# Round robotic floor mopper

**Who and why**
- For people in small homes with tile, laminate or sealed wood, who want dust wiped up between proper cleans.
- A cheap product, sold by our own brand online. 200,000 a year.

**What it must do**
- Wipe a strip at least 200 mm wide at about 0.2 m/s, for an hour on a charge.
- Work with the pad dry or damp, with up to 80 g of water in it.
- Get away from walls and furniture with nobody at home. Full coverage isn't promised.
- Keep wiping across tile edges of up to 1 mm.
- Start and stop from one obvious place on top.

**Limits**
- At most 280 mm across and 72 mm high, to pass under furniture.
- At most 750 g without its box.
- 3.7 V nominal, rated 5 W, charged from any 5 V USB supply.

**What it must stand**
- A hand leaning on top: 100 N. A finger on the control: 10 N.
- A furniture edge against its front: 35 N.
- Wheels held fast by a child or a rug.
- A wet pad, with no damp in the electrics.

**Delivery and returns**
- Survives 0.8 m drops in its parcel.
- The battery comes with its UN 38.3 transport report.
- The pad comes off by hand for the wash.
- Owners can clear hair from the wheels with one ordinary screwdriver, so that this isn't a return.

**The maker**
- An injection moulder of small appliances.
- Moulds open straight, without moving side cores.
- Assembly is by hand, with screwdrivers and bench presses.

# The design

The hard part of this brief is getting away from a wall on very little money. The weight is the next problem: the wheels need it for grip, and the pad needs some to wipe.

**One motor that can also turn**

Two driven wheels with a motor each would steer well, and they would fit in 280 mm. They also need a second motor, gear train, lead and motor bridge. I use one motor. It stays on the chassis and turns a vertical shaft in the middle of a freely swivelling turret, which carries two wheels on one axle. While the robot can move, the wheels roll. When it is blocked, a tyre slips and the shaft's torque swings the turret.

Both wheels are fixed on the axle. If one ran free, nothing would resist the swivel, and the robot wouldn't hold a course. The swing alone isn't enough either, since it stops part of the way round and the robot would scrub along the wall. So the controller watches the motor current and reverses the motor when it rises, and the robot backs off on a new heading. That costs a bridge and a shunt, but no switch. The same two could cap the motor's current at 1.15 A, but that cap isn't in the model yet.

The wheels are 30 mm across. A size 130 motor at 6,000 rpm through 48:1 gives 125 rpm, and π × 30 mm × 125 / 60 s is 0.2 m/s. The stages are 4:1, 4:1 and 3:1: a crown gear from the horizontal motor, a spur pair, and a crown on the axle. I expect 1.4 N of pad drag. At a 15 mm radius and 60% efficiency that asks 1.4 × 15 / (48 × 0.6) = 0.73 mN m of a motor rated at 1.3. Stalled without that cap, it would give 4 mN m, or 4 × 48 × 0.6 = 115 mN m at the axle. I size for 0.12 N m. The last pinion's teeth then see an estimated 35 MPa, still to be tested.

The swivel must turn easily under the robot's weight. A plain moulded sleeve is cheaper, but against a wall I estimate 11 mN m of drag greased and 27 dry, and the shaft gives 22 at most in a swivel. Two 10 x 15 x 4 ball bearings drag about 1.5, so I pay for them.

**Keeping the weight on the wheels**

Two spinning mop discs would scrub harder, but they need their own drive. A still ring of microfibre, pulled along, is enough for dust. Its sole is 228 mm across with a 120 mm opening for the turret, and a soft fringe takes it out to 250 mm.

If the pad were fixed to the base, a slightly thick one would lift the wheels. It hangs instead on a floating carrier, with 1.5 mm of travel up and down on three posts. Three springs of 0.049 N/mm press it, so 1 mm of pad thickness shifts only 3 × 0.049 = 0.15 N. The design mass is 600 g, but my sum of the pieces is nearer 670 g, and I use that for the forces. The wheels then carry 4.8 N, wet or dry.

The shaft's reaction loads the tyres unequally: one gives about 59% of the pull. It needs a friction of 0.59 × 1.4 / 2.4, or about 0.35. Soft natural rubber should give that on damp tile.

The motor's hood reaches 57.6 mm, so an 18.4 mm cell on top of it would break the 72 mm limit. The cell lies beside the wheel well, 70 mm off centre. Its 38 g × 70 mm is balanced by two steel plates, about 46 g × 55 mm, on the other side.

**A dry tub under a low roof**

The height stacks up as wheels, turret roof at 32.8 mm, gearbox deck at 34.3, motor axis at 48.5 and shell top at 64.5, with a 0.5 mm film disc on it. The base is a tub whose wheel well rises to 34.3 mm, so damp has to climb before it meets the electrics. Spring pockets are blind, and case screws go up inside hollow towers.

A push button would need a hole in the top. I use a touch spring on the board, pressed against the underside of the shell, so the wall stays closed. A clear film seals the three lamp holes from inside.

The bumper covers the front and slides 2.5 mm on two springs, which give about 0.5 N at rest and 1 N pushed in. That won't absorb a knock, so five ribs behind the wall land on the base and spare the sliding tabs. It works no switch.

**What is made from what**

At 200,000 a year moulds pay for nearly every plastic piece. Shell, bumper, base, carrier and gearbox base are ABS, drafted and pulled straight. Acetal goes where steel shafts turn in plastic under load: the turret and the gearbox lid. Most gears are acetal too. The compound gear is nylon, so the two faster meshes pair unlike plastics; the last mesh is acetal on acetal, slower and greased. The stepped shaft and axle are headed from stainless wire, with knurls for the gears and wheels. The flat pad layers and the films are die-cut.

I buy the motor, the bearings, the fringe and a protected 18650 cell of 1,200 mAh, which a supplier can deliver with its transport report. The charging socket is a 3.5 mm barrel type with a break contact, fed from a lead in the box. That has a USB-A plug, and an adapter for USB-C supplies, whose 5.1 kΩ resistor calls up their 5 V. An owner who loses that lead can't use a common phone lead.

Three leads, from cell, motor and socket, go to keyed plugs on one board. The cell and socket plugs are both three-way, so they sit on opposite edges. No lead crosses the swivel.

**Building and mending it**

The turret's neck is pressed into its bearings and the drive shaft pushed up through it. The output gear is pressed on while the turret is still open below, so an anvil can back the shaft. Then come the axle, the turret cover, the pin, the compound gear, the motor and the lid. The finished drive is screwed over the well, followed by weights, socket, board and cell. The top shell closes from below with six screws, and carrier and pad go on last.

The pad's neck stretches over the carrier's flange, and hook and loop hold its inner edge, so it peels off by hand. The turret cover is reached through the pad's opening. Two screws free it, and the axle lifts out with both wheels. A new cell needs the pad, the carrier and the top shell off.

**Against the brief**

- Wiped width: met, 228 mm under the sole.
- Size: met, 250 mm across the fringe and 65 mm high.
- Mass: met, with 670 g as the heavier estimate.
- Speed: met by calculation, 0.2 m/s.
- Run time: met by calculation. 1.2 Ah at 0.45 A is 2.7 h, and even at the swivel's 1.05 A it is 1.1 h.
- 5 W: missed as modelled. Running takes 1.7 W and a swivel 3.9 W, but a stalled motor draws 1.41 A, or 5.2 W at 3.7 V, until the controller cuts it after 3 s. So before release the controller must be made to cap the motor's current at 1.15 A: even a full cell then gives only 4.2 × 1.15 = 4.8 W, and the swivel keeps its 1.05 A.
- USB charging: to be tested. It takes 0.5 A, but only through the lead in the box.
- Getting away unaided: to be tested. Current thresholds and times need tuning, and I expect it to linger in corners.
- Dry or damp floors, 80 g of water: to be tested. On soapy glazed tile it will slip.
- Tile edges: to be tested. The turret clears the floor by 2.4 mm and the pad rises 1.5 mm, but a lip under one wheel may swing the turret.
- 100 N on top: to be tested. With the hand in the middle, 52 N × 4.8 mm on the axle's 3 mm seat is 94 MPa; right over one wheel it nearly doubles. The shell's sag is the doubt, with the motor little more than 1 mm below it and the plug headers 2.6 mm, and so are the thin swivel bearings. With the hand over one wheel, each bearing takes about 100 × 28 / 6.5 = 430 N. I still have to work out the sag and hold that load against the bearing maker's static rating; if it is too much, the bearings must grow.
- One control on top: to be tested. The spring must sense a finger through 3 mm of plastic.
- 10 N finger: to be tested with the same shell; a touch needs no force.
- 35 N on the front: to be tested on the five ribs. A flat wall meets the fringe first.
- Wheels held: to be tested at 0.12 N m.
- Damp and parcel drops: to be tested. Saddles in the shell press the cell into a foam cushion.
- Transport report: to come with the cell.
- Pad and hair: met, by hand and with one cross-head screwdriver.
- Straight moulds and hand assembly: drawn for both, but the toolmaker and a trial build have to confirm them.
- Cheap: not costed. The bearings and counterweights are what I'd attack first.

There is no drop sensor, so it must be kept away from stairs. An owner who is out can't see to that, and a robot that goes over the edge can hit someone on the stairs. That need is missed: before release it needs drop sensors, proven by test, that turn it back in time. I still have to work out where they can see the floor, with the pad reaching 125 mm out and the turret free to head any way, how their windows are sealed into the base and kept clear of damp, and how far the robot rolls before it reverses. The model that follows doesn't have these sensors.

design.py (build123d, millimetres) builds the pieces and their assembly, and ends with product, the parts list, where each made piece names the folder of its shop programs. Part 1 of 2:

FILE: design.py
"""Round mopping robot: a shaggy pad under a round shell, moved by a one-motor bump-and-go turret. The bumper faces +X."""

import math

from build123d import *
from build123d.topology import SkipClean


# Mouldings
WALL = 2.0
THIN_WALL = 1.6  # gearbox, turret and wheels
RIB, STOUT_RIB = 1.0, 1.2  # at the tip; the stout ones stand behind no show face
DRAFT = 1.0
RIB_DRAFT = 0.6
RUNNING_PLAY = 0.2  # on the diameter
GEAR_PLAY, PIN_PLAY = 0.1, 0.05  # on the diameter, in the small bores that set a mesh
PRESS_GRIP = 0.02  # on the diameter: 1% of strain at most, and a knurl carries the torque
LEAD_IN = 0.3

# Tapping screws 2.6 and their bosses
SCREW_D, SCREW_HEAD_D, SCREW_HEAD_H = 2.6, 4.9, 2.15
SCREW_LENGTH, LONG_SCREW_LENGTH, SCREW_PITCH = 10, 14, 1.17
WASHER_HEAD_D, WASHER_HEAD_T = 8, 0.6  # on the screws that keep a sliding piece on its boss
BOSS_D, PILOT_D, CLEARANCE_D, HEAD_ROOM_D = 5.5, 2.1, 2.9, 5.8
PILOT_DEPTH = 9.5
CORE_D, CORE_WEB = 3, 1.5  # tall bosses are cored from their far end

# Top shell and touch disc
HEIGHT = 65
DISC_D, DISC_T = 101, 0.5
TOP_Z = HEIGHT - DISC_T
HUB_TOP_R, HUB_FOOT_R, HUB_FOOT_Z = 52, 53, 59.5
CREST_R, CREST_LINE = 77, 0.5
BAND_IN_R, BAND_OUT_R, BAND_Z, BAND_DEPTH = 95.5, 101.5, 56.7, 1.2
SHOULDER_R, SHOULDER_Z, SHOULDER_ROUND = 110, 54.3, 2.5
SKIRT_R, SKIRT_Z = 110.5, 28
SKIRT_END_X, BAND_END_X, END_GAP = 19, 17.5, 3.5
LIGHT_HOLE_D = 2.2
LIGHT_HOLES = [(55.5, 2.5), (55.5, -2.5), (58.2, 0)]
WINDOW_X, WINDOW, WINDOW_ROUND, WINDOW_SEAT = 57.2, (10, 14, 0.5), 2, 0.2  # the film that seals these holes from inside
SHELF_IN_R, SHELF_Z, SHELF_T = 94.1, 54.9, 1.8
HUB_T = 2.5  # bears a hand's weight
CEILING_Z = TOP_Z - HUB_T
GATE_WELL_R, GATE_WELL_DEPTH, GATE_PAD_R = 2.6, 0.6, 3.5  # on the well's floor and on the pad's face
SEAM_Z = BAND_Z - WALL  # where the shell lies on the base's wall
LIP_PLAY, LIP_T, LIP_H = 0.75, 1.3, 2.5
CASE_SCREW_R, CASE_SCREW_COUNT = 86, 6
TOWER_Z, TOWER_D, CASE_PILOT_DEPTH = 48, 9, 11.7

# Bumper
BUMPER_END_X = SKIRT_END_X + END_GAP
BUMPER_LIP_R, BUMPER_LIP_Z, BUMPER_RISE, BUMPER_WALL = 98.5, 57, 0.8, 1.8
BUMPER_EDGE_ROUND, BUMPER_END_ROUND, BUMPER_END_T, GAP_FLOOR_R = 1, 0.8, 1.5, 105
BUMPER_TRAVEL = 2.5
TAB_X, TAB_Y, TAB_BOSS_Z = 74.5, 43, TOWER_Z - 0.1  # the tabs slide on two bosses of the shell
TAB_WIDTH, TAB_T, TAB_PLAY, TAB_END_X, SLOT_PLAY = 12, 2.5, 0.3, 66, 0.5
BUFFER_T, BUFFER_Z, BUFFER_ANGLES = 0.8, 36, (-64, -32, 0, 32, 64)
ROD_WIDTH, ROD_END_X = 3.2, 51  # spring guide
BUMPER_SPRING_D, BUMPER_SPRING_WIRE, BUMPER_SPRING_FITTED, BUMPER_SPRING_FREE = 5, 0.3, 11, 14
FORK_X, FORK_LENGTH, FORK_Z = TAB_END_X - BUMPER_SPRING_FITTED, 6, 39
RAMP_FOOT_X, RAMP_TOP_Z = TAB_END_X - BUMPER_SPRING_FREE - 1, 47

# Mop pad
PAD_R = 125
PAD_OPENING_D, SOLE_T, SPONGE_T = 120, 2, 3
HOOK_RING_D, HOOK_T = 144, 1  # the hook and loop rings that hold its inner edge
CLOTH_T, TAPE_T, PAD_HEM_Z, PAD_SHOULDER_Z, PAD_NECK_R, PAD_NECK_Z = 1, 2, 1, 13, 106, 21
ELASTIC_D = 2.5
FLANGE_R, FLANGE_TOP_Z = 114, 12
TUFT_ROOT_D, TUFT_TIP_D = 3, 2.6
FRINGE_REPEATS, TUFTS_A_REPEAT = 12, 13
TUFT_FIRST_ROW, TUFT_ROW_PITCH = 2, 3.15  # along the tape
TUFT_REACH = PAD_R - FLANGE_R - CLOTH_T - TAPE_T / 2
TUFT_ROWS = [(-4, TUFT_REACH), (-7, TUFT_REACH), (-8, 8), (-2, 7), (24, 5.5), (42, 5.5), (66, 6)]  # rise and length
TUFT_LENGTHS = (1, 0.8, 1, 0.9, 1, 0.75, 0.95, 1, 0.85, 1, 0.8, 1, 0.9)
TUFT_SWAYS = (0, 10, 18, 12, 20, 10, 0, -10, -4, -14, -22, -14, -8)

# Floating carrier that backs the whole pad
CARRIER_Z, CARRIER_T, CARRIER_FLOAT = SOLE_T + SPONGE_T, 1.4, 1.5  # it floats that far up and down
CARRIER_TOP_Z = CARRIER_Z + CARRIER_T
CARRIER_LIP_Z, CARRIER_NECK_R, CARRIER_NECK_T, CARRIER_NECK_Z = 2.5, 105, 1.1, 24
POST_R, POST_COUNT, POST_START, POST_Z, POST_HOLE_D = 84, 3, 90, 9.5, 6.2
CUP_D, CUP_T, POCKET_D = 11.4, 1.2, 13
CUP_Z = POST_Z + CARRIER_FLOAT + CUP_T
PAD_SPRING_D, PAD_SPRING_WIRE, PAD_SPRING_FITTED, PAD_SPRING_FREE = 7.4, 0.45, 20, 22.3
POCKET_Z = CUP_Z + PAD_SPRING_FITTED

# Base
BASE_Z = CARRIER_TOP_Z + CARRIER_FLOAT
FLOOR_Z = BASE_Z + WALL
TUB_IN_R, TUB_OUT_R = 101.3, 102.6
WELL_D, WELL_TOP_Z = 80, 34.3
DRIVE_SCREW_R = 50
SPRUE_D, SPRUE_AT = 5, (0, 47)
FLOOR_RIB_H, FLOOR_RIB_ANGLES = 5, (0, 60, 120, 180, 210, 330)
LEAD_CLIP_R, LEAD_CLIP_Z = 74, 37
LEAD_CLIP_WIDTH, LEAD_SLOT, LEAD_SLOT_DEPTH = 7, 1.4, 5

# Protected 18650 cell, which lies inside the closed base on a cushion
CELL_D, CELL_LENGTH, CELL_Y, CELL_PLAY = 18.4, 69, -70, 0.6
CUSHION, CUSHION_ROUND, CUSHION_SQUEEZE = (40, 12, 3), 1, 1
CELL_Z = FLOOR_Z + CUSHION[2] - CUSHION_SQUEEZE + CELL_D / 2
CRADLE_PITCH, CRADLE_WIDTH, CELL_STOP_WIDTH = 50, 27, 12
HOLDER_PITCH, HOLDER_WIDTH, HOLDER_T, HOLDER_Z = 30, 10, 0.9, CELL_Z + 7

# Counterweights that balance the cell about the wheels
WEIGHT, WEIGHT_ROUND, WEIGHT_HOLE_PITCH, WEIGHT_HOLE_D = (50, 20, 3), 3, 36, 3.2
WEIGHT_AT, WEIGHT_Z = (21, 55), 19

# DC socket 3.5 x 1.35 for the USB lead
SOCKET_ANGLE, SOCKET_Z = 110, 35
SOCKET_BODY, SOCKET_LENGTH, SOCKET_NOSE_D, SOCKET_NOSE = 7, 10, 6, 2.5
SOCKET_FRONT_R, SOCKET_BORE_D, SOCKET_PIN_D, SOCKET_DEPTH = 100.8, 3.8, 1.3, 9.5
SOCKET_TAG_X, SOCKET_TAG_LENGTH, PLUG_NOTCH_WIDTH = 2, 4, 10

# Gears, 48:1 in all
MODULE, PRESSURE_ANGLE, SHIFT, TOOTH_THINNING = 0.6, 20, 0.4, 0.04
PINION_TEETH, COMPOUND_TEETH, OUTPUT_TEETH, AXLE_CROWN_TEETH = 10, 40, 40, 30
PINION_TIP_D, PINION_WIDTH, GEAR_WIDTH = 7.6, 4.5, 3
CROWN_ROOT, CROWN_TOOTH_H, CROWN_BACKLASH = 3.95, 1.3, 0.08  # the root lies this far from the pinion's axis
COMPOUND_FACE, AXLE_CROWN_FACE = (11.7, 13.3), (8.7, 10.35)  # inner and outer radius of the teeth
CROWN_RIM = 0.2  # of the disc, beyond the teeth
GEAR_PIN_X = -MODULE * (PINION_TEETH + OUTPUT_TEETH) / 2
SHAFT_D, SHAFT_JOURNAL_D, SHAFT_LENGTH, PIN_LENGTH = 2, 3, 28, 12
AXLE_D, AXLE_SEAT_D, COLLAR_D, COLLAR_T = 4, 3, 6, 1.2
LOWER_PINION_Z, OUTPUT_GEAR_Z, OUTPUT_HUB_D, OUTPUT_HUB_LENGTH = 21.8, 39.5, 5.2, 3
COMPOUND_Z, COMPOUND_PINION_WIDTH, COMPOUND_LENGTH = 39, 4, 7.9
END_PLAY, STACK_PLAY = 0.2, 0.4  # the first is left by a shaft's shoulder, the second by three mouldings
PIN_EDGE, CROWN_GRIP, CROWN_HUB_D = 0.3, 8, 8

# Motor of size 130
MOTOR_D, MOTOR_FLATS, MOTOR_LENGTH = 20, 15, 25
MOTOR_BOSS_D, MOTOR_BOSS, MOTOR_END_D, MOTOR_END, MOTOR_SHAFT = 6.2, 1.6, 10, 2, 9.5
MOTOR_X, MOTOR_Z, MOTOR_TAG_Y, MOTOR_TAG_Z, MOTOR_TAG_LENGTH = -34.5, 48.5, 4, 5.5, 4

# Gearbox
DECK_R, DECK_T, DECK_TAIL_WIDTH, EAR_D = WELL_D / 2 + 3, 2.5, 45, 10
DECK_Z = WELL_TOP_Z + DECK_T
DECK_RIB_H, DECK_RIB_PITCH = 8, 7.6
CASE_HALF_WIDTH = 15
MOTOR_PLAY = 0.15
CASE_END_X = MOTOR_X - MOTOR_LENGTH - MOTOR_PLAY
LID_END_X, LID_EAR_D = -48, 7
SADDLE_XS, SADDLE_Z = (-38, -50), MOTOR_Z - 1.5
LID_SCREW_OUT, LID_SCREW_X = CASE_HALF_WIDTH + 3.5, -42
LID_SCREWS = [(LID_SCREW_OUT, 0), (LID_SCREW_X, LID_SCREW_OUT), (LID_SCREW_X, -LID_SCREW_OUT)]
HOOD_WIDTH, TUNNEL_LENGTH, TUNNEL_WIDTH = 20.4, 13, 9.6
SLEEVE_D, SLEEVE_Z, SEAT_D, SLEEVE_BORE_D, PIN_Z, PIN_BOSS_D = 18.2, 29, 15.2, 13.6, DECK_Z, 5
CROWN_REST_WIDTH, CROWN_REST_GAP = 6, 0.1
MOTOR_CLIP_AT, MOTOR_CLIP_Z = (-16, -30), 48

# Turret and wheels
TURRET_D, TURRET_TOP_Z, TURRET_BOTTOM_Z, TURRET_SCREW_X = WELL_D - 4, 32.8, 2.4, 26
RECESS_R, RECESS_Z = 11, LOWER_PINION_Z + PINION_WIDTH + END_PLAY + THIN_WALL
ROOF_RIB_PITCH = 12
RING_BORE_D, RING_D, RING_WIDTH, INNER_RING_D = 10, 15, 4, 11.2
RING_ZS = (RECESS_Z + 0.4, OUTPUT_GEAR_Z - 0.5 - RING_WIDTH)
NECK_D, NECK_BORE_D, NECK_FLOOR_Z, NECK_TOP_Z = 9.7, 6.2, 29.5, OUTPUT_GEAR_Z - END_PLAY
CRUSH_RIBS, CRUSH_RIB_WIDTH, CRUSH_GRIP = 6, 1.4, 0.08  # in and round the bearings: they have no draft, and take up the mouldings' scatter
WHEEL_D, WHEEL_WIDTH, TRACK, WHEEL_SIDE_GAP = 30, 8, 56, 1
AXLE_Z, AXLE_LENGTH = WHEEL_D / 2, TRACK + WHEEL_WIDTH
PARTITION_Y = (TRACK - WHEEL_WIDTH) / 2 - WHEEL_SIDE_GAP  # the wet side of the walls that shut the gears in
BEARING_WIDTH, BEARING_T = 8, 3
SPIGOT, WHEEL_SLOT = 1.5, (23.5, 9.4)
RIM_D, RIDGE_D, RIDGE_WIDTH, WHEEL_BOSS_D, TYRE_STRETCH = 25, 26.4, 2, 6.6, 0.4
TYRE_KEYS, TYRE_KEY_D = 6, 2
TREAD_GROOVES, TREAD_GROOVE_D = 24, 1

# Control board, with JST PH sockets
BOARD_Z, BOARD_T, PIN_HOLE_D = 53, 1.6, 0.75
BOARD_FROM_X, BOARD_TO_X, BOARD_WIDTH, TONGUE_TO_X, TONGUE_WIDTH = -9, 40, 34, 61, 11
BOARD_SCREWS = [(27, 11), (27, -11)]
BOARD_REST_X, BOARD_REST_Y = -5, 9
PH_PITCH, PH_HEIGHT, PH_DEPTH, PH_PIN_BACK, PH_PLUG_OUT, PH_GRIP = 2, 4.8, 6, 6.25, 2, 0.04
CHARGE_PLUG_X, CELL_PLUG_X, MOTOR_PLUG_X = 7, 17, 5
TOUCH_SPRING_D, TOUCH_SPRING_WIRE, TOUCH_SPRING_FREE = 10, 0.5, 12
BOARD_TOP_Z = BOARD_Z + BOARD_T
WIRE_D = 1.2

ON_FLOOR = (Align.CENTER, Align.CENTER, Align.MIN)


def lean(height, angle=DRAFT):
    """How far a drafted face moves over that height."""
    return height * math.tan(math.radians(angle))


def polar(radius, angle):
    return radius * math.cos(math.radians(angle)), radius * math.sin(math.radians(angle))


def level(z):
    return Plane.XY.offset(z)


def outline(*corners, plane=Plane.XZ):
    """A sketch through corners (u, v), or (u, v, radius) where they are rounded; in XZ it is a half section to revolve."""
    with BuildSketch(plane) as sketch:
        with BuildLine():
            Polyline([corner[:2] for corner in corners], close=True)
        make_face()
        for u, v, radius in (corner for corner in corners if len(corner) == 3):
            fillet(sketch.vertices().sort_by_distance((u, v, 0))[0], radius)
    return sketch.sketch


def ring_section(inner_r, outer_r, from_z, to_z):
    return outline((inner_r, from_z), (outer_r, from_z), (outer_r, to_z), (inner_r, to_z))


def circles(z, diameter, places=((0, 0),)):
    with BuildSketch(level(z)) as sketch:
        with Locations(*places):
            Circle(diameter / 2)
    return sketch.sketch


def rectangles(z, length, width, places, radius=0, turn=0):
    with BuildSketch(level(z)) as sketch:
        with Locations(*places):
            if radius:
                RectangleRounded(length, width, radius, rotation=turn)
            else:
                Rectangle(length, width, rotation=turn)
    return sketch.sketch


def drafted(sketch, height, widening, mode):
    """Extrudes a level sketch by height and drafts its sides from the sketch's plane."""
    with BuildPart(mode=Mode.PRIVATE) as prism:
        extrude(sketch, height, dir=(0, 0, 1))
    root = level(sketch.faces()[0].center().Z)
    angle = -widening * math.copysign(1, height)
    add([solid.draft(solid.faces().filter_by(Plane.XY, reverse=True), root, angle) for solid in prism.solids()], mode=mode)


def draw_down(sketch, depth, widening=RIB_DRAFT, mode=Mode.ADD):
    drafted(sketch, -depth, widening, mode)


def draw_up(sketch, height, widening=RIB_DRAFT, mode=Mode.ADD):
    drafted(sketch, height, widening, mode)


def pilot_holes(z, places, depth):
    """Pilots for tapping screws, each with a lead-in; they run up from z if the depth is positive."""
    way = math.copysign(1, depth)
    with BuildPart() as pin:
        revolve(outline((0, 0), (PILOT_D / 2 + LEAD_IN, 0), (PILOT_D / 2, LEAD_IN * way), (PILOT_D / 2 - lean(abs(depth), 0.5), depth), (0, depth)), Axis.Z)
    with Locations(*[(x, y, z) for x, y in places]):
        add(pin.part, mode=Mode.SUBTRACT)


CASE_SCREWS = [polar(CASE_SCREW_R, 360 * k / CASE_SCREW_COUNT) for k in range(CASE_SCREW_COUNT)]
DRIVE_SCREWS = [polar(DRIVE_SCREW_R, 45 + 90 * k) for k in range(4)]
WEIGHT_SCREWS = [(WEIGHT_AT[0] + side * WEIGHT_HOLE_PITCH / 2, WEIGHT_AT[1]) for side in (1, -1)]
TURRET_SCREWS = [(TURRET_SCREW_X, 0), (-TURRET_SCREW_X, 0)]
TABS = [(TAB_X, TAB_Y), (TAB_X, -TAB_Y)]
POSTS = [polar(POST_R, POST_START + 360 * k / POST_COUNT) for k in range(POST_COUNT)]
LEAD_CLIP_AT = polar(LEAD_CLIP_R, SOCKET_ANGLE)


# ---------------------------------------------------------------- shell, disc and bumper

SHELL_OUTSIDE = [
    (0, TOP_Z), (HUB_TOP_R, TOP_Z, 1), (HUB_FOOT_R, HUB_FOOT_Z, 0.5),
    (CREST_R - CREST_LINE, TOP_Z), (CREST_R, TOP_Z - CREST_LINE), (CREST_R + CREST_LINE, TOP_Z - 0.1),
    (BAND_IN_R, BAND_Z + BAND_DEPTH + 0.3, 0.5), (BAND_IN_R + 0.3, BAND_Z), (BAND_OUT_R - 0.3, BAND_Z), (BAND_OUT_R, BAND_Z + BAND_DEPTH, 0.5),
    (SHOULDER_R, SHOULDER_Z, SHOULDER_ROUND), (SKIRT_R, SKIRT_Z),
]
DISH_RIM, DISH_FOOT = (CREST_R, TOP_Z - WALL - 0.2), (HUB_FOOT_R - 1.6, HUB_FOOT_Z - 2.4)  # its underside
SHELL_INSIDE = [
    (SKIRT_R - WALL, SKIRT_Z), (SHOULDER_R - WALL, SHOULDER_Z - 1.4, 1), (TUB_OUT_R + 1, SEAM_Z), (SHELF_IN_R, SEAM_Z), (SHELF_IN_R - 0.3, BAND_Z),
    DISH_RIM, (*DISH_FOOT, 1.5), (HUB_TOP_R - 1.7, TOP_Z - WALL, 0.5), (HUB_TOP_R / 2, CEILING_Z), (0, CEILING_Z),
]


def beyond(x, z, way):
    """Side view of all that lies ahead of (way 1) or behind (way -1) a drafted end face through x at height z."""
    return outline((x + way * lean(z), 0), (x + way * 2 * PAD_R, 0), (x + way * 2 * PAD_R, HEIGHT), (x - way * lean(HEIGHT - z), HEIGHT))


def arch(width, foot_z, top_z, plane):
    """A drafted, round-headed opening."""
    half = width / 2
    return outline((-half - lean(top_z - foot_z, 3), foot_z), (half + lean(top_z - foot_z, 3), foot_z), (half, top_z, half - 0.5), (-half, top_z, half - 0.5), plane=plane)


def socket_plane(radius):
    """Square to the charging socket's axis, facing outward."""
    return Plane(origin=(*polar(radius, SOCKET_ANGLE), 0), x_dir=(*polar(1, SOCKET_ANGLE + 90), 0), z_dir=(*polar(1, SOCKET_ANGLE), 0))


def plug_notch():
    return arch(PLUG_NOTCH_WIDTH, SKIRT_Z, SOCKET_Z + PLUG_NOTCH_WIDTH / 2, socket_plane(SKIRT_R - 2 * WALL))


def window_plane():
    """The floor of the lamp window's seat, under the dish."""
    slope = (DISH_RIM[1] - DISH_FOOT[1]) / (DISH_RIM[0] - DISH_FOOT[0])
    return Plane(origin=(WINDOW_X, 0, DISH_FOOT[1] + slope * (WINDOW_X - DISH_FOOT[0]) + WINDOW_SEAT), x_dir=(1, 0, slope), z_dir=(-slope, 0, 1))


def window_seat(mode):
    with BuildSketch(window_plane()) as seat:
        RectangleRounded(WINDOW[0] + 2 * LEAD_IN, WINDOW[1] + 2 * LEAD_IN, WINDOW_ROUND)
    extrude(seat.sketch, 1, dir=(0, 0, -1), mode=mode)


def make_top_shell():
    with BuildPart() as shell:
        # Forks that seat the bumper springs; their ramps squeeze the springs as the bumper goes in
        over_tabs_z, prong_y = TOWER_Z + TAB_T + TAB_PLAY, (ROD_WIDTH + SLOT_PLAY + RIB) / 2 + 0.1
        fork_x = FORK_X - lean(TOWER_Z + TAB_T / 2 - FORK_Z, RIB_DRAFT) - FORK_LENGTH / 2
        draw_up(rectangles(FORK_Z, FORK_LENGTH, RIB, [(fork_x, y + side * prong_y) for _, y in TABS for side in (1, -1)]), TOP_Z - FORK_Z)
        draw_up(rectangles(over_tabs_z + 1, RIB, 2 * prong_y, [(fork_x, y) for _, y in TABS]), TOP_Z - over_tabs_z - 1)
        extrude(outline((RAMP_FOOT_X, FORK_Z), (FORK_X, FORK_Z), (FORK_X, RAMP_TOP_Z)), PAD_R, both=True, mode=Mode.SUBTRACT)
        # Screw bosses with their gussets; the bumper's tabs slide on two of them
        draw_up(circles(TOWER_Z, BOSS_D, CASE_SCREWS), TOP_Z - TOWER_Z)
        draw_up(circles(TAB_BOSS_Z, BOSS_D, TABS), TOP_Z - TAB_BOSS_Z)
        draw_up(rectangles(over_tabs_z, RIB, TAB_WIDTH - 1, CASE_SCREWS + TABS), TOP_Z - TOWER_Z)
        # Saddles that press the cell into its cushion
        with BuildSketch(level(HOLDER_Z)) as holder:
            with Locations((0, CELL_Y)):
                Rectangle(HOLDER_PITCH, HOLDER_T)
                with GridLocations(HOLDER_PITCH, 0, 2, 1):
                    Rectangle(HOLDER_T, HOLDER_WIDTH)
        draw_up(holder.sketch, TOP_Z - HOLDER_Z, 0.5)
        with Locations((0, CELL_Y, CELL_Z)):
            Cylinder(CELL_D / 2, CELL_LENGTH, rotation=(0, 90, 0), mode=Mode.SUBTRACT)
        mid_wall = outline((HUB_FOOT_R, 0), (BAND_IN_R, 0), (BAND_IN_R, BAND_Z), (CREST_R, TOP_Z - WALL / 2), (HUB_FOOT_R, HUB_FOOT_Z - WALL / 2))
        revolve(mid_wall, Axis.Z, mode=Mode.INTERSECT)

        # Hub, dish, crest, sunk band, rim and skirt
        revolve(outline(*SHELL_OUTSIDE, *SHELL_INSIDE), Axis.Z)
        # Lip that centres the shell in the base
        lip_r = TUB_IN_R - LIP_PLAY
        revolve(outline((lip_r - LIP_T, SEAM_Z), (lip_r - LIP_T, SEAM_Z - LIP_H), (lip_r - LEAD_IN, SEAM_Z - LIP_H), (lip_r, SEAM_Z - LIP_H / 2), (lip_r, SEAM_Z)), Axis.Z)
        # Walls that close the band at its ends
        with BuildPart(mode=Mode.PRIVATE) as band_ends:
            revolve(outline((BAND_IN_R - 0.2, BAND_Z - 0.5), (BAND_OUT_R + 0.5, BAND_Z - 0.5), (BAND_OUT_R + 0.5, BAND_Z + BAND_DEPTH - 0.4), (BAND_IN_R - 0.2, BAND_Z + BAND_DEPTH)), Axis.Z)
            split(bisect_by=Plane.YZ.offset(BAND_END_X), keep=Keep.TOP)
        add(band_ends.part)
        # The rim gives way to the bumper
        with BuildPart(mode=Mode.PRIVATE) as recess:
            revolve(outline((BAND_IN_R + 0.2, 0), (PAD_R, 0), (PAD_R, HEIGHT), (BAND_IN_R + 0.2 - lean(HEIGHT - BAND_Z, 5), HEIGHT), (BAND_IN_R + 0.2, BAND_Z)), Axis.Z)
            extrude(beyond(SKIRT_END_X, SHOULDER_Z, 1), PAD_R, both=True, mode=Mode.INTERSECT)
        add(recess.part, mode=Mode.SUBTRACT)
        # Floors of the two gaps, and the shelf under the bumper's lip, notched for its tabs
        with BuildPart(mode=Mode.PRIVATE) as shelf:
            revolve(ring_section(SHELF_IN_R, GAP_FLOOR_R, SHELF_Z - SHELF_T, SHELF_Z), Axis.Z)
            split(bisect_by=Plane.YZ.offset(BUMPER_END_X - TAB_PLAY), keep=Keep.BOTTOM)
            revolve(ring_section(SHELF_IN_R, BUMPER_LIP_R - TAB_PLAY, SHELF_Z - SHELF_T, SHELF_Z), Axis.Z)
            split(bisect_by=Plane.YZ.offset(BAND_END_X), keep=Keep.TOP)
            extrude(rectangles(TOWER_Z, 40, TAB_WIDTH + 2 * TAB_PLAY, [(x + 15, y) for x, y in TABS]), HEIGHT - TOWER_Z, mode=Mode.SUBTRACT)
        add(shelf.part)

        # Well that keeps the gate's vestige clear of the disc, over a pad that keeps the wall
        revolve(outline((0, CEILING_Z), (0, CEILING_Z - GATE_WELL_DEPTH), (GATE_PAD_R, CEILING_Z - GATE_WELL_DEPTH), (GATE_PAD_R + GATE_WELL_DEPTH, CEILING_Z)), Axis.Z)
        revolve(outline((0, TOP_Z), (0, TOP_Z - GATE_WELL_DEPTH), (GATE_WELL_R, TOP_Z - GATE_WELL_DEPTH), (GATE_WELL_R + GATE_WELL_DEPTH, TOP_Z)), Axis.Z, mode=Mode.SUBTRACT)
        # Seat for the touch spring
        seat_r = TOUCH_SPRING_D / 2 + 0.3
        revolve(outline((seat_r, CEILING_Z), (seat_r + 0.3, CEILING_Z - 1.5), (seat_r + 1.2, CEILING_Z - 1.5), (seat_r + 1.3, CEILING_Z)), Axis.Z)
        # Tongue that holds the socket down and shuts its slot, and the notch for the plug
        tongue_z = SOCKET_Z + SOCKET_BODY / 2 + 0.1
        tongue_r = (TUB_IN_R + TUB_OUT_R) / 2
        draw_up(rectangles(tongue_z, RIB, SOCKET_NOSE_D - 0.2, [polar(tongue_r, SOCKET_ANGLE)], turn=SOCKET_ANGLE), SEAM_Z + 0.5 - tongue_z)
        draw_up(rectangles(tongue_z, 6, RIB, [polar(tongue_r - 3, SOCKET_ANGLE)], turn=SOCKET_ANGLE), SEAM_Z + 0.5 - tongue_z)
        extrude(plug_notch(), 3 * WALL, dir=socket_plane(0).z_dir, mode=Mode.SUBTRACT)
        # Holes over the two lamps, and the seat of the window that seals them
        window_seat(Mode.SUBTRACT)
        draw_down(circles(TOP_Z, LIGHT_HOLE_D + 0.1, LIGHT_HOLES), TOP_Z - BAND_Z, -RIB_DRAFT, Mode.SUBTRACT)
        pilot_holes(TOWER_Z, CASE_SCREWS, CASE_PILOT_DEPTH)
        pilot_holes(TAB_BOSS_Z, TABS, CASE_PILOT_DEPTH)
    return shell.part


def make_lamp_window():
    with BuildPart() as window:  # keeps what gathers in the dish off the board
        extrude(rectangles(0, *WINDOW[:2], [(0, 0)], WINDOW_ROUND), WINDOW[2])
    return window.part


def make_touch_disc():
    with BuildPart() as disc:
        extrude(circles(0, DISC_D), DISC_T)
    return disc.part


BUMPER_UNDER_Z = BUMPER_LIP_Z - BUMPER_WALL
BUMPER_INSIDE = [
    (SKIRT_R - BUMPER_WALL, SKIRT_Z), (SHOULDER_R - BUMPER_WALL, SHOULDER_Z + BUMPER_RISE - 1.2, 1),
    (BAND_OUT_R + 1.3, BUMPER_UNDER_Z + 1.2), (BAND_OUT_R + 1, BUMPER_UNDER_Z),
]
TAB_FACE = [(BUMPER_LIP_R, BUMPER_UNDER_Z), (BUMPER_LIP_R - 0.2, TOWER_Z + TAB_T)]


def make_bumper():
    with BuildPart(mode=Mode.PRIVATE) as buffers:
        # Ribs that end the travel on the base's wall, so that the tabs take no knock
        for angle in BUFFER_ANGLES:
            draw_up(rectangles(BUFFER_Z, SKIRT_R - TUB_IN_R, BUFFER_T, [polar((SKIRT_R + TUB_IN_R) / 2, angle)], turn=angle), HEIGHT - BUFFER_Z)
        revolve(outline((BAND_OUT_R, SKIRT_Z), *BUMPER_INSIDE), Axis.Z, mode=Mode.INTERSECT)
        with Locations((BUMPER_TRAVEL, 0, FLOOR_Z)):
            Cone(TUB_OUT_R + lean(SEAM_Z - FLOOR_Z, RIB_DRAFT), TUB_OUT_R - lean(HEIGHT - SEAM_Z, RIB_DRAFT), HEIGHT - FLOOR_Z, align=ON_FLOOR, mode=Mode.SUBTRACT)
    with BuildPart() as bumper:
        # Two tabs, each with a spring guide and a slot whose end holds the bumper in
        for _, y in TABS:
            half, rod = TAB_WIDTH / 2, ROD_WIDTH / 2
            plan = outline((SKIRT_R, y - half), (SKIRT_R, y + half), (TAB_END_X, y + half, 2), (TAB_END_X, y + rod), (ROD_END_X, y + rod, 1),
                           (ROD_END_X, y - rod, 1), (TAB_END_X, y - rod), (TAB_END_X, y - half, 2), plane=level(BUMPER_UNDER_Z))
            draw_down(plan, BUMPER_UNDER_Z - TOWER_Z, -RIB_DRAFT)
        web_r = BUMPER_LIP_R + BUMPER_WALL
        revolve(outline(*TAB_FACE, (0, TOWER_Z + TAB_T), (0, TOWER_Z), (web_r - 0.2, TOWER_Z, 1), (web_r, BUMPER_UNDER_Z)), Axis.Z, mode=Mode.INTERSECT)
        with BuildSketch(level(TOWER_Z)):
            with Locations(*[(x + (BUMPER_TRAVEL + SLOT_PLAY) / 2, y) for x, y in TABS]):
                SlotOverall(BOSS_D + BUMPER_TRAVEL + SLOT_PLAY + 0.04, BOSS_D + SLOT_PLAY)
        extrude(amount=TAB_T, mode=Mode.SUBTRACT)
        # Lip, step, shoulder and wall
        revolve(outline((BUMPER_LIP_R, BUMPER_UNDER_Z), (BUMPER_LIP_R + 0.1, BUMPER_LIP_Z, BUMPER_EDGE_ROUND), (BAND_OUT_R, BUMPER_LIP_Z),
                        (BAND_OUT_R + 0.3, BAND_Z + BAND_DEPTH + BUMPER_RISE, BUMPER_EDGE_ROUND),
                        (SHOULDER_R, SHOULDER_Z + BUMPER_RISE, SHOULDER_ROUND), (SKIRT_R, SKIRT_Z), *BUMPER_INSIDE), Axis.Z)
        # Its ends are closed under the shoulder, and rounded outside
        with BuildPart(mode=Mode.PRIVATE) as end_webs:
            revolve(outline((BAND_OUT_R, BUMPER_UNDER_Z), (SHOULDER_R - BUMPER_WALL, BUMPER_UNDER_Z), (BAND_OUT_R + 1, BUMPER_LIP_Z)), Axis.Z)
            split(bisect_by=Plane.YZ.offset(BUMPER_END_X + BUMPER_END_T), keep=Keep.BOTTOM)
        add(end_webs.part)
        extrude(beyond(BUMPER_END_X, SHOULDER_Z, -1), PAD_R, both=True, mode=Mode.SUBTRACT)
        ends = bumper.faces().sort_by(Axis.X)[:2].edges().filter_by(lambda edge: edge.center().Z > SKIRT_Z + 1)
        fillet(ends.filter_by(lambda edge: edge.center().Z > BUMPER_UNDER_Z + 0.1 or math.hypot(edge.center().X, edge.center().Y) > SHOULDER_R), BUMPER_END_ROUND)
        add(buffers.part)
    return bumper.part


def coil_spring(outer, wire, length):
    with BuildPart() as spring:
        Cylinder(outer / 2, length, align=ON_FLOOR)
        Cylinder(outer / 2 - wire, length, align=ON_FLOOR, mode=Mode.SUBTRACT)
    return spring.part


def make_bumper_spring():
    return coil_spring(BUMPER_SPRING_D, BUMPER_SPRING_WIRE, BUMPER_SPRING_FITTED)


def make_pad_spring():
    return coil_spring(PAD_SPRING_D, PAD_SPRING_WIRE, PAD_SPRING_FITTED)


def make_touch_spring():
    return coil_spring(TOUCH_SPRING_D, TOUCH_SPRING_WIRE, CEILING_Z - BOARD_TOP_Z)


# ---------------------------------------------------------------- base

SOCKET_AT = [polar(SOCKET_FRONT_R - SOCKET_LENGTH / 2, SOCKET_ANGLE)]
SOCKET_SEAT_Z = SOCKET_Z - SOCKET_BODY / 2


def lead_clip(at, heading, foot_z, wire_z):
    """A forked blade whose slot takes the wires of a lead, one above the other."""
    slot_z = wire_z - LEAD_SLOT / 2
    top_z = slot_z + LEAD_SLOT_DEPTH
    draw_down(rectangles(top_z, STOUT_RIB, LEAD_CLIP_WIDTH, [at], turn=heading), top_z - foot_z)
    draw_up(rectangles(slot_z, 2 * WALL, LEAD_SLOT, [at], turn=heading), LEAD_SLOT_DEPTH, mode=Mode.SUBTRACT)


def make_base():
    with BuildPart() as base:
        # Floor, outer wall and wheel well: a tub that has no opening toward the wet pad
        spread, well_r = lean(SEAM_Z - FLOOR_Z, RIB_DRAFT), WELL_D / 2
        well_lean = lean(WELL_TOP_Z - BASE_Z, RIB_DRAFT)
        revolve(outline(
            (well_r + well_lean, BASE_Z, 1.5), (TUB_OUT_R + spread, BASE_Z, 1.5), (TUB_OUT_R + spread, FLOOR_Z), (TUB_OUT_R, SEAM_Z), (TUB_IN_R, SEAM_Z), (TUB_IN_R - spread, FLOOR_Z, 0.5),
            (well_r + WALL + well_lean, FLOOR_Z, 0.5), (well_r + WALL, WELL_TOP_Z), (well_r + 0.4, WELL_TOP_Z), (well_r, WELL_TOP_Z - 0.4)), Axis.Z)
        # Notches for the floors of the shell's two gaps
        notch_z = SHELF_Z - SHELF_T - TAB_PLAY
        draw_up(rectangles(notch_z, BUMPER_END_X - BAND_END_X + TAB_PLAY, 2 * PAD_R, [((BAND_END_X + BUMPER_END_X - TAB_PLAY) / 2, 0)]), HEIGHT - notch_z, DRAFT, Mode.SUBTRACT)
        # Ribs
        rib_from, rib_to = well_r + WALL / 2, (TUB_IN_R + TUB_OUT_R) / 2
        with BuildSketch(level(FLOOR_Z + FLOOR_RIB_H)) as ribs:
            for angle in FLOOR_RIB_ANGLES:
                with Locations(polar((rib_from + rib_to) / 2, angle)):
                    Rectangle(rib_to - rib_from, STOUT_RIB, rotation=angle)
        draw_down(ribs.sketch, FLOOR_RIB_H)
        # Blind pockets for the pad springs, each with a post that guides the carrier
        draw_down(circles(POCKET_Z + THIN_WALL, POCKET_D + 2 * THIN_WALL, POSTS), POCKET_Z + THIN_WALL - FLOOR_Z)
        draw_down(circles(POCKET_Z, POCKET_D, POSTS), POCKET_Z - BASE_Z, mode=Mode.SUBTRACT)
        draw_up(circles(POST_Z, BOSS_D, POSTS), POCKET_Z - POST_Z)
        pilot_holes(POST_Z, POSTS, SCREW_LENGTH + 1)
        post_core_z = POST_Z + SCREW_LENGTH + 1 + CORE_WEB
        draw_up(circles(post_core_z, CORE_D, POSTS), POCKET_Z + THIN_WALL - post_core_z, mode=Mode.SUBTRACT)

        # Hollow towers for the case screws
        draw_down(circles(TOWER_Z, TOWER_D, CASE_SCREWS), TOWER_Z - FLOOR_Z)
        draw_down(circles(TOWER_Z - WALL, HEAD_ROOM_D, CASE_SCREWS), TOWER_Z - WALL - BASE_Z, mode=Mode.SUBTRACT)
        extrude(circles(TOWER_Z, CLEARANCE_D, CASE_SCREWS), -WALL, mode=Mode.SUBTRACT)
        # Pillars for the drive, cored from below and tied to the well
        draw_down(circles(WELL_TOP_Z, BOSS_D + 0.5, DRIVE_SCREWS), WELL_TOP_Z - FLOOR_Z)
        for angle in range(45, 360, 90):
            tie_from, tie_to = well_r + WALL / 2, DRIVE_SCREW_R - BOSS_D / 2 + 0.5
            draw_down(rectangles(WELL_TOP_Z - 1, tie_to - tie_from, RIB, [polar((tie_from + tie_to) / 2, angle)], turn=angle), WELL_TOP_Z - 1 - FLOOR_Z)
        core_z = WELL_TOP_Z - PILOT_DEPTH - CORE_WEB
        draw_down(circles(core_z, CORE_D, DRIVE_SCREWS), core_z - BASE_Z, mode=Mode.SUBTRACT)
        pilot_holes(WELL_TOP_Z, DRIVE_SCREWS, -PILOT_DEPTH)
        # Bosses and bearers for the counterweights
        draw_down(circles(WEIGHT_Z, BOSS_D, WEIGHT_SCREWS), WEIGHT_Z - FLOOR_Z)
        draw_down(rectangles(WEIGHT_Z, STOUT_RIB, WEIGHT[1] - 2, WEIGHT_SCREWS), WEIGHT_Z - FLOOR_Z)
        pilot_holes(WEIGHT_Z, WEIGHT_SCREWS, FLOOR_Z - WEIGHT_Z)

        # Forks and end stops for the cell
        room_y, room_x = (CELL_D + CELL_PLAY) / 2, CELL_LENGTH / 2 + CELL_PLAY
        with BuildSketch(level(CELL_Z + 2)) as cradle:
            with Locations((0, CELL_Y)):
                with GridLocations(CRADLE_PITCH, CRADLE_WIDTH / 2 + room_y, 2, 2):
                    Rectangle(STOUT_RIB, CRADLE_WIDTH / 2 - room_y)
                with GridLocations(2 * room_x + STOUT_RIB, 0, 2, 1):
                    Rectangle(STOUT_RIB, CELL_STOP_WIDTH)
        draw_down(cradle.sketch, CELL_Z + 2 - FLOOR_Z)

        # Cradle for the charging socket, cored from below, and its slot in the wall
        cradle_z, pocket = SOCKET_Z + SOCKET_BODY / 2 - 0.5, (SOCKET_LENGTH + RUNNING_PLAY, SOCKET_BODY + RUNNING_PLAY)
        draw_down(rectangles(cradle_z, pocket[0] + 2.8, pocket[1] + 2.8, SOCKET_AT, 1, SOCKET_ANGLE), cradle_z - FLOOR_Z)
        draw_up(rectangles(SOCKET_SEAT_Z, *pocket, SOCKET_AT, turn=SOCKET_ANGLE), SOCKET_BODY, mode=Mode.SUBTRACT)
        draw_down(rectangles(SOCKET_SEAT_Z - WALL, pocket[0] - 0.6, pocket[1] - 0.4, SOCKET_AT, 0.5, SOCKET_ANGLE), SOCKET_SEAT_Z - WALL - BASE_Z, mode=Mode.SUBTRACT)
        slot_z = SOCKET_Z - SOCKET_NOSE_D / 2 - 0.1
        draw_up(rectangles(slot_z, SOCKET_LENGTH + 8, SOCKET_NOSE_D + RUNNING_PLAY, SOCKET_AT, turn=SOCKET_ANGLE), SEAM_Z + 1 - slot_z, mode=Mode.SUBTRACT)
        lead_clip(LEAD_CLIP_AT, SOCKET_ANGLE, FLOOR_Z, LEAD_CLIP_Z)
    return base.part


def make_cell_cushion():
    with BuildPart() as cushion:
        extrude(rectangles(0, *CUSHION[:2], [(0, 0)], CUSHION_ROUND), CUSHION[2])
    return cushion.part


def make_counterweight():
    with BuildPart() as weight:
        with BuildSketch():
            RectangleRounded(*WEIGHT[:2], WEIGHT_ROUND)
            with GridLocations(WEIGHT_HOLE_PITCH, 0, 2, 1):
                Circle(WEIGHT_HOLE_D / 2, mode=Mode.SUBTRACT)
        extrude(amount=WEIGHT[2])
    return weight.part


# ---------------------------------------------------------------- mop pad and its carrier

CARRIER_LIP_R = PAD_OPENING_D / 2 - 0.3
CARRIER_SPRUE_D = 3.6
CARRIER_SPRUE_AT = (CARRIER_LIP_R - CARRIER_SPRUE_D / 2 - 0.2, 0)


def make_pad_carrier():
    """Its weight and three soft springs press the whole pad down, so the wheels' share hardly changes with the pad's thickness."""
    neck_lean, neck_in_r, inner_r = lean(CARRIER_NECK_Z - CARRIER_TOP_Z, RIB_DRAFT), CARRIER_NECK_R - CARRIER_NECK_T, CARRIER_LIP_R - CARRIER_T
    with BuildPart() as carrier:
        # Lip that shields the pad's inner edge, backing plate, flange for the sleeve, and neck for the elastic
        revolve(outline(
            (inner_r + 0.1, CARRIER_LIP_Z, 0.5), (CARRIER_LIP_R - 0.05, CARRIER_LIP_Z, 0.3), (CARRIER_LIP_R, CARRIER_Z), (FLANGE_R, CARRIER_Z, 1), (FLANGE_R, CARRIER_TOP_Z),
            (FLANGE_R - 0.1, FLANGE_TOP_Z, 0.5), (FLANGE_R - CARRIER_T + 0.1, FLANGE_TOP_Z, 0.5), (FLANGE_R - CARRIER_T, CARRIER_TOP_Z, 0.4),
            (CARRIER_NECK_R + neck_lean, CARRIER_TOP_Z, 0.4), (CARRIER_NECK_R, CARRIER_NECK_Z, 0.4), (neck_in_r, CARRIER_NECK_Z, 0.4), (neck_in_r - neck_lean, CARRIER_TOP_Z, 0.4),
            (inner_r, CARRIER_TOP_Z)), Axis.Z)
        draw_up(circles(CARRIER_LIP_Z, CARRIER_SPRUE_D, [CARRIER_SPRUE_AT]), CARRIER_TOP_Z - CARRIER_LIP_Z, DRAFT)  # the sprue's foot
        # Cups that seat the springs and slide on the base's posts; the screws' heads end their travel
        draw_down(circles(CUP_Z, CUP_D, POSTS), CUP_Z - CARRIER_TOP_Z, DRAFT)
        draw_down(circles(CUP_Z - CUP_T, CUP_D - 2 * CUP_T, POSTS), CUP_Z - CUP_T - CARRIER_Z, DRAFT, Mode.SUBTRACT)
        extrude(circles(CUP_Z, POST_HOLE_D, POSTS), -CUP_T, mode=Mode.SUBTRACT)
    return carrier.part


def cloth_line(out):
    """Hem, rounded shoulder and neck of the pad's edge, so far out from the flange."""
    slope = math.atan2(PAD_NECK_Z - PAD_SHOULDER_Z, FLANGE_R - PAD_NECK_R)
    shoulder_z = PAD_SHOULDER_Z + out * math.tan(math.pi / 4 - slope / 2)
    return [(FLANGE_R + out, PAD_HEM_Z), (FLANGE_R + out, shoulder_z, 3 + out), (PAD_NECK_R + out / math.sin(slope), PAD_NECK_Z)]


def pad_ring(outer_d, inner_d, thickness):
    with BuildPart() as ring:
        with BuildSketch():
            Circle(outer_d / 2)
            Circle(inner_d / 2, mode=Mode.SUBTRACT)
        extrude(amount=thickness)
    return ring.part


def make_pad_sole():
    return pad_ring(2 * FLANGE_R, PAD_OPENING_D, SOLE_T)  # the pile that wipes the floor


def make_pad_sponge():
    return pad_ring(2 * FLANGE_R, HOOK_RING_D, SPONGE_T)  # holds the water, and evens out the carrier's pressure


def make_pad_loops():
    return pad_ring(HOOK_RING_D, PAD_OPENING_D, SPONGE_T - HOOK_T)  # loop cloth, overlocked to the sole's inner edge


def make_hook_ring():
    return pad_ring(HOOK_RING_D, PAD_OPENING_D, HOOK_T)  # hook tape under the carrier, which grips those loops all round


def make_pad_sleeve():
    with BuildPart() as sleeve:  # stretch knit under the fringe
        revolve(outline(*cloth_line(0), *reversed(cloth_line(CLOTH_T))), Axis.Z)
    return sleeve.part


def make_pad_elastic():
    with BuildPart() as elastic:
        Torus(CARRIER_NECK_R + ELASTIC_D / 2, ELASTIC_D / 2)
    return elastic.part


def tuft(length):
    with BuildPart() as strand:
        with BuildSketch(Plane.XZ):
            with BuildLine():
                Polyline((0, length), (0, 0), (TUFT_ROOT_D / 2, 0), (TUFT_TIP_D / 2, length - TUFT_TIP_D / 2))
                RadiusArc((TUFT_TIP_D / 2, length - TUFT_TIP_D / 2), (0, length), -TUFT_TIP_D / 2)
            make_face()
        revolve(axis=Axis.Z)
    return strand.part

def make_pad_fringe():
    """Chenille trimming: staggered rows of tufts on a tape."""
    hem, shoulder, neck = cloth_line(CLOTH_T + TAPE_T / 2)
    with BuildLine(Plane.XZ) as middle:
        FilletPolyline(hem, shoulder[:2], neck, radius=shoulder[2])
    step, tufts = 360 / FRINGE_REPEATS / TUFTS_A_REPEAT, []
    for row, (rise, length) in enumerate(TUFT_ROWS):
        root = middle.wire().position_at(TUFT_FIRST_ROW + row * TUFT_ROW_PITCH, PositionMode.LENGTH)
        for k in range(TUFTS_A_REPEAT):
            sway, share = TUFT_SWAYS[(k + 4 * row) % TUFTS_A_REPEAT], TUFT_LENGTHS[(k + 5 * row) % TUFTS_A_REPEAT]
            tufts.append(Rot(0, 0, (k + 0.25 + row % 2 / 2) * step) * Pos(root) * Rot(0, -rise, 0) * Rot(0, 0, sway) * Rot(0, 90, 0) * tuft(length * share))
    with SkipClean():
        with BuildPart() as repeat:
            revolve(outline(*cloth_line(CLOTH_T), *reversed(cloth_line(CLOTH_T + TAPE_T))), Axis.Z, 360 / FRINGE_REPEATS, clean=False)
            add(tufts, clean=False)
        with BuildPart() as fringe:
            with PolarLocations(0, FRINGE_REPEATS):
                add(repeat.part, clean=False)
    return fringe.part


# ---------------------------------------------------------------- gears and shafts

def involute(angle):
    return math.tan(angle) - angle


def half_tooth(teeth, shift, radius):
    """Half the angle that an involute tooth takes at that radius, in radians."""
    pitch_r, pressure = MODULE * teeth / 2, math.radians(PRESSURE_ANGLE)
    thickness = MODULE * (math.pi / 2 + 2 * shift * math.tan(pressure)) - TOOTH_THINNING
    return thickness / (2 * pitch_r) + involute(pressure) - involute(math.acos(min(1, pitch_r * math.cos(pressure) / radius)))


def spur_outline(teeth, shift, tip_d, z):
    """An involute wheel with a tooth on +X."""
    root_r, tip_r = MODULE * (teeth / 2 - 1.25 + shift), tip_d / 2
    start_r = max(root_r, MODULE * teeth / 2 * math.cos(math.radians(PRESSURE_ANGLE)))
    radii = [start_r, start_r + 0.4 * (tip_r - start_r), tip_r]

    def flank(middle, side, r):
        return polar(r, middle + side * math.degrees(half_tooth(teeth, shift, r)))

    with BuildSketch(level(z)) as wheel:
        with BuildLine():
            for k in range(teeth):
                middle, following = 360 * k / teeth, 360 * (k + 1) / teeth
                for side in (-1, 1):
                    ThreePointArc(*[flank(middle, side, r) for r in radii])
                    if start_r > root_r:
                        Line(flank(middle, side, root_r), flank(middle, side, start_r))
                RadiusArc(flank(middle, -1, tip_r), flank(middle, 1, tip_r), -tip_r)
                RadiusArc(flank(middle, 1, root_r), flank(following, -1, root_r), -root_r)
        make_face()
    return wheel.sketch


def crown_tooth(teeth, face):
    """One face-gear tooth on +X, standing on z = 0: at each radius it is the rack that rolls on the pinion there."""
    base_r = MODULE * PINION_TEETH / 2 * math.cos(math.radians(PRESSURE_ANGLE))
    sections = []
    for radius in (face[0], sum(face) / 2, face[1] - 0.05):
        rolling_r = radius * PINION_TEETH / teeth
        slope = math.tan(math.acos(base_r / rolling_r))
        half = rolling_r * (math.pi / PINION_TEETH - half_tooth(PINION_TEETH, SHIFT, rolling_r)) - CROWN_BACKLASH / 2
        foot, tip = half + (CROWN_ROOT - rolling_r) * slope, half + (CROWN_ROOT - rolling_r - CROWN_TOOTH_H) * slope
        sections.append(outline((-foot, 0), (foot, 0), (tip, CROWN_TOOTH_H), (-tip, CROWN_TOOTH_H), plane=Plane.YZ.offset(radius)))
    with BuildPart() as tooth:
        loft(sections)
    return tooth.part


def bore(diameter, from_z, to_z):
    """A through bore on the Z axis, with a lead-in at both ends."""
    r = diameter / 2
    revolve(outline((0, from_z), (r + LEAD_IN, from_z), (r, from_z + LEAD_IN), (r, to_z - LEAD_IN), (r + LEAD_IN, to_z), (0, to_z)), Axis.Z, mode=Mode.SUBTRACT)


def make_pinion():
    with BuildPart() as pinion:
        extrude(spur_outline(PINION_TEETH, SHIFT, PINION_TIP_D, 0), PINION_WIDTH)
        bore(SHAFT_D - PRESS_GRIP, 0, PINION_WIDTH)
    return pinion.part


COMPOUND_ROOT = MOTOR_Z - CROWN_ROOT - COMPOUND_Z


def make_compound_gear():
    tooth = crown_tooth(COMPOUND_TEETH, COMPOUND_FACE)
    with BuildPart() as gear:
        extrude(spur_outline(PINION_TEETH, SHIFT, PINION_TIP_D, 0), COMPOUND_PINION_WIDTH)
        extrude(circles(COMPOUND_PINION_WIDTH, 2 * (COMPOUND_FACE[1] + CROWN_RIM)), COMPOUND_ROOT - COMPOUND_PINION_WIDTH)
        draw_down(circles(COMPOUND_LENGTH, OUTPUT_HUB_D), COMPOUND_LENGTH - COMPOUND_ROOT, DRAFT)
        with Locations((0, 0, COMPOUND_ROOT)), PolarLocations(0, COMPOUND_TEETH, start_angle=180 / COMPOUND_TEETH):
            add(tooth)
        bore(SHAFT_D + GEAR_PLAY, 0, COMPOUND_LENGTH)
    return gear.part


def make_output_gear():
    tip_d = MODULE * (OUTPUT_TEETH + 2 - 2 * SHIFT)
    with BuildPart() as gear:
        extrude(spur_outline(OUTPUT_TEETH, -SHIFT, tip_d, 0), GEAR_WIDTH)
        hub_r, rim_r = OUTPUT_HUB_D / 2 + 0.2, tip_d / 2 - 3
        revolve(outline((hub_r, GEAR_WIDTH), (hub_r + 0.1, THIN_WALL, 0.4), (rim_r - 0.1, THIN_WALL, 0.4), (rim_r, GEAR_WIDTH)), Axis.Z, mode=Mode.SUBTRACT)
        draw_down(circles(0, OUTPUT_HUB_D), OUTPUT_HUB_LENGTH, -DRAFT)
        bore(SHAFT_D - PRESS_GRIP, -OUTPUT_HUB_LENGTH, GEAR_WIDTH)
    return gear.part


# The crown's thrust holds it on the axle's collar, and the collar on the left bearing: no pressed place sets the mesh
COLLAR_Y = PARTITION_Y - BEARING_T - PIN_PLAY - COLLAR_T
CROWN_HUB_LENGTH = COLLAR_Y - CROWN_ROOT
AXLE_SHOULDER_Y = PARTITION_Y + END_PLAY


def make_axle_crown():
    tooth = crown_tooth(AXLE_CROWN_TEETH, AXLE_CROWN_FACE)
    with BuildPart() as crown:
        extrude(circles(0, 2 * (AXLE_CROWN_FACE[1] + CROWN_RIM)), -WALL)
        draw_up(circles(-CROWN_HUB_LENGTH, CROWN_HUB_D), CROWN_HUB_LENGTH - WALL)
        with PolarLocations(0, AXLE_CROWN_TEETH):
            add(tooth)
        bore(AXLE_D - PRESS_GRIP, -CROWN_GRIP, 0)
        draw_down(circles(-CROWN_GRIP, AXLE_D + 2 * LEAD_IN), CROWN_HUB_LENGTH - CROWN_GRIP, DRAFT, Mode.SUBTRACT)
    return crown.part


def pin_profile(*steps):
    """The half section of a stepped pin with chamfered ends, from z = 0; each step is its diameter and the z where it ends."""
    corners, z = [], 0
    for diameter, to_z in steps:
        corners, z = [*corners, (diameter / 2, z), (diameter / 2, to_z)], to_z
    first_r, last_r = corners[0][0], corners[-1][0]
    return [(0, 0), (first_r - PIN_EDGE, 0), (first_r, PIN_EDGE), *corners[1:-1], (last_r, z - PIN_EDGE), (last_r - PIN_EDGE, z), (0, z)]


SHAFT_SHOULDER = OUTPUT_GEAR_Z - OUTPUT_HUB_LENGTH - LOWER_PINION_Z
SHAFT_STEPS = [(SHAFT_D, PINION_WIDTH), (SHAFT_JOURNAL_D, SHAFT_SHOULDER), (SHAFT_D, SHAFT_LENGTH)]
AXLE_STEPS = [(diameter, AXLE_LENGTH / 2 - y) for diameter, y in (
    (AXLE_SEAT_D, AXLE_SHOULDER_Y), (AXLE_D, COLLAR_Y + COLLAR_T), (COLLAR_D, COLLAR_Y), (AXLE_D, -AXLE_SHOULDER_Y), (AXLE_SEAT_D, -AXLE_LENGTH / 2))]


def make_drive_shaft():
    with BuildPart() as shaft:  # pinion and output gear are each pressed up to a shoulder
        revolve(outline(*pin_profile(*SHAFT_STEPS)), Axis.Z)
    return shaft.part


def make_axle():
    with BuildPart() as axle:  # z = 0 is its left end; the wheels are pressed up to its shoulders, the crown up to its collar
        revolve(outline(*pin_profile(*AXLE_STEPS)), Axis.Z)
    return axle.part


def make_gear_pin():
    with BuildPart() as pin:  # ISO 2338
        Cylinder(SHAFT_D / 2, PIN_LENGTH, align=ON_FLOOR)
        chamfer(pin.edges().filter_by(GeomType.CIRCLE), 0.2)
    return pin.part


# ---------------------------------------------------------------- turret and wheels

WHEEL_BOSS_END = TRACK / 2 - AXLE_SHOULDER_Y


def make_fixed_hub():
    """Its axis is Z, and its inboard side faces +Z."""
    half, web, ridge = WHEEL_WIDTH / 2, THIN_WALL / 2, RIDGE_WIDTH / 2
    rim_r, inside_r, boss_r = RIM_D / 2, RIM_D / 2 - THIN_WALL, WHEEL_BOSS_D / 2
    with BuildPart() as hub:
        revolve(outline(
            (0, -half), (boss_r - 0.1, -half), (boss_r, -web, 0.5), (inside_r, -web, 0.5), (inside_r + 0.1, -half), (rim_r - 0.4, -half), (rim_r - 0.05, 0.4 - half),
            (rim_r, -ridge - 0.3), (RIDGE_D / 2, 0.3 - ridge), (RIDGE_D / 2, ridge - 0.3), (rim_r, ridge + 0.3),
            (rim_r - 0.05, half - 0.4), (rim_r - 0.4, half), (inside_r + 0.1, half), (inside_r, web, 0.5), (boss_r, web, 0.5), (boss_r - 0.1, WHEEL_BOSS_END), (0, WHEEL_BOSS_END)), Axis.Z)
        with PolarLocations(rim_r + TYRE_KEY_D / 2, TYRE_KEYS, start_angle=180 / TYRE_KEYS):  # notches for the tyre's keys
            Cylinder(TYRE_KEY_D / 2 - 0.05, WHEEL_WIDTH, mode=Mode.SUBTRACT)
        bore(AXLE_SEAT_D - PRESS_GRIP, -half, WHEEL_BOSS_END)
    return hub.part


def make_tyre():
    half, ridge, seat_r = WHEEL_WIDTH / 2, RIDGE_WIDTH / 2, (RIM_D - TYRE_STRETCH) / 2
    with BuildPart() as tyre:
        revolve(outline((seat_r, -half), (WHEEL_D / 2, -half, 1), (WHEEL_D / 2, half, 1), (seat_r, half),
                        (seat_r, ridge + 0.4), (RIDGE_D / 2, ridge - 0.3), (RIDGE_D / 2, 0.3 - ridge), (seat_r, -ridge - 0.4)), Axis.Z)
        with PolarLocations((RIM_D + TYRE_KEY_D) / 2, TYRE_KEYS, start_angle=180 / TYRE_KEYS):  # keys across the groove
            Cylinder(TYRE_KEY_D / 2 - 0.1, RIDGE_WIDTH + 1)
        with PolarLocations(WHEEL_D / 2, TREAD_GROOVES, start_angle=180 / TREAD_GROOVES):
            Cylinder(TREAD_GROOVE_D / 2, WHEEL_WIDTH, mode=Mode.SUBTRACT)
    return tyre.part


def partitions(to_z):
    """The walls of a turret half that keep the wet wheels apart from the greased gears, from the axle's height to to_z, each with a half bearing."""
    with BuildSketch(level(AXLE_Z)) as walls:
        with GridLocations(0, 2 * PARTITION_Y - THIN_WALL, 1, 2):
            Rectangle(TURRET_D, THIN_WALL)
        with GridLocations(0, 2 * PARTITION_Y - BEARING_T, 1, 2):
            Rectangle(BEARING_WIDTH, BEARING_T)
        Circle(TURRET_D / 2 - 1, mode=Mode.INTERSECT)
    drafted(walls.sketch, to_z - AXLE_Z, RIB_DRAFT, Mode.ADD)
    with Locations((0, 0, AXLE_Z)):
        Cylinder((AXLE_D + RUNNING_PLAY) / 2, TRACK, rotation=(90, 0, 0), mode=Mode.SUBTRACT)


def crush_ribs(z, diameter):
    with BuildSketch(level(z)) as ribs:
        with PolarLocations(diameter / 2, CRUSH_RIBS):
            Rectangle(RIB, CRUSH_RIB_WIDTH)
    return ribs.sketch
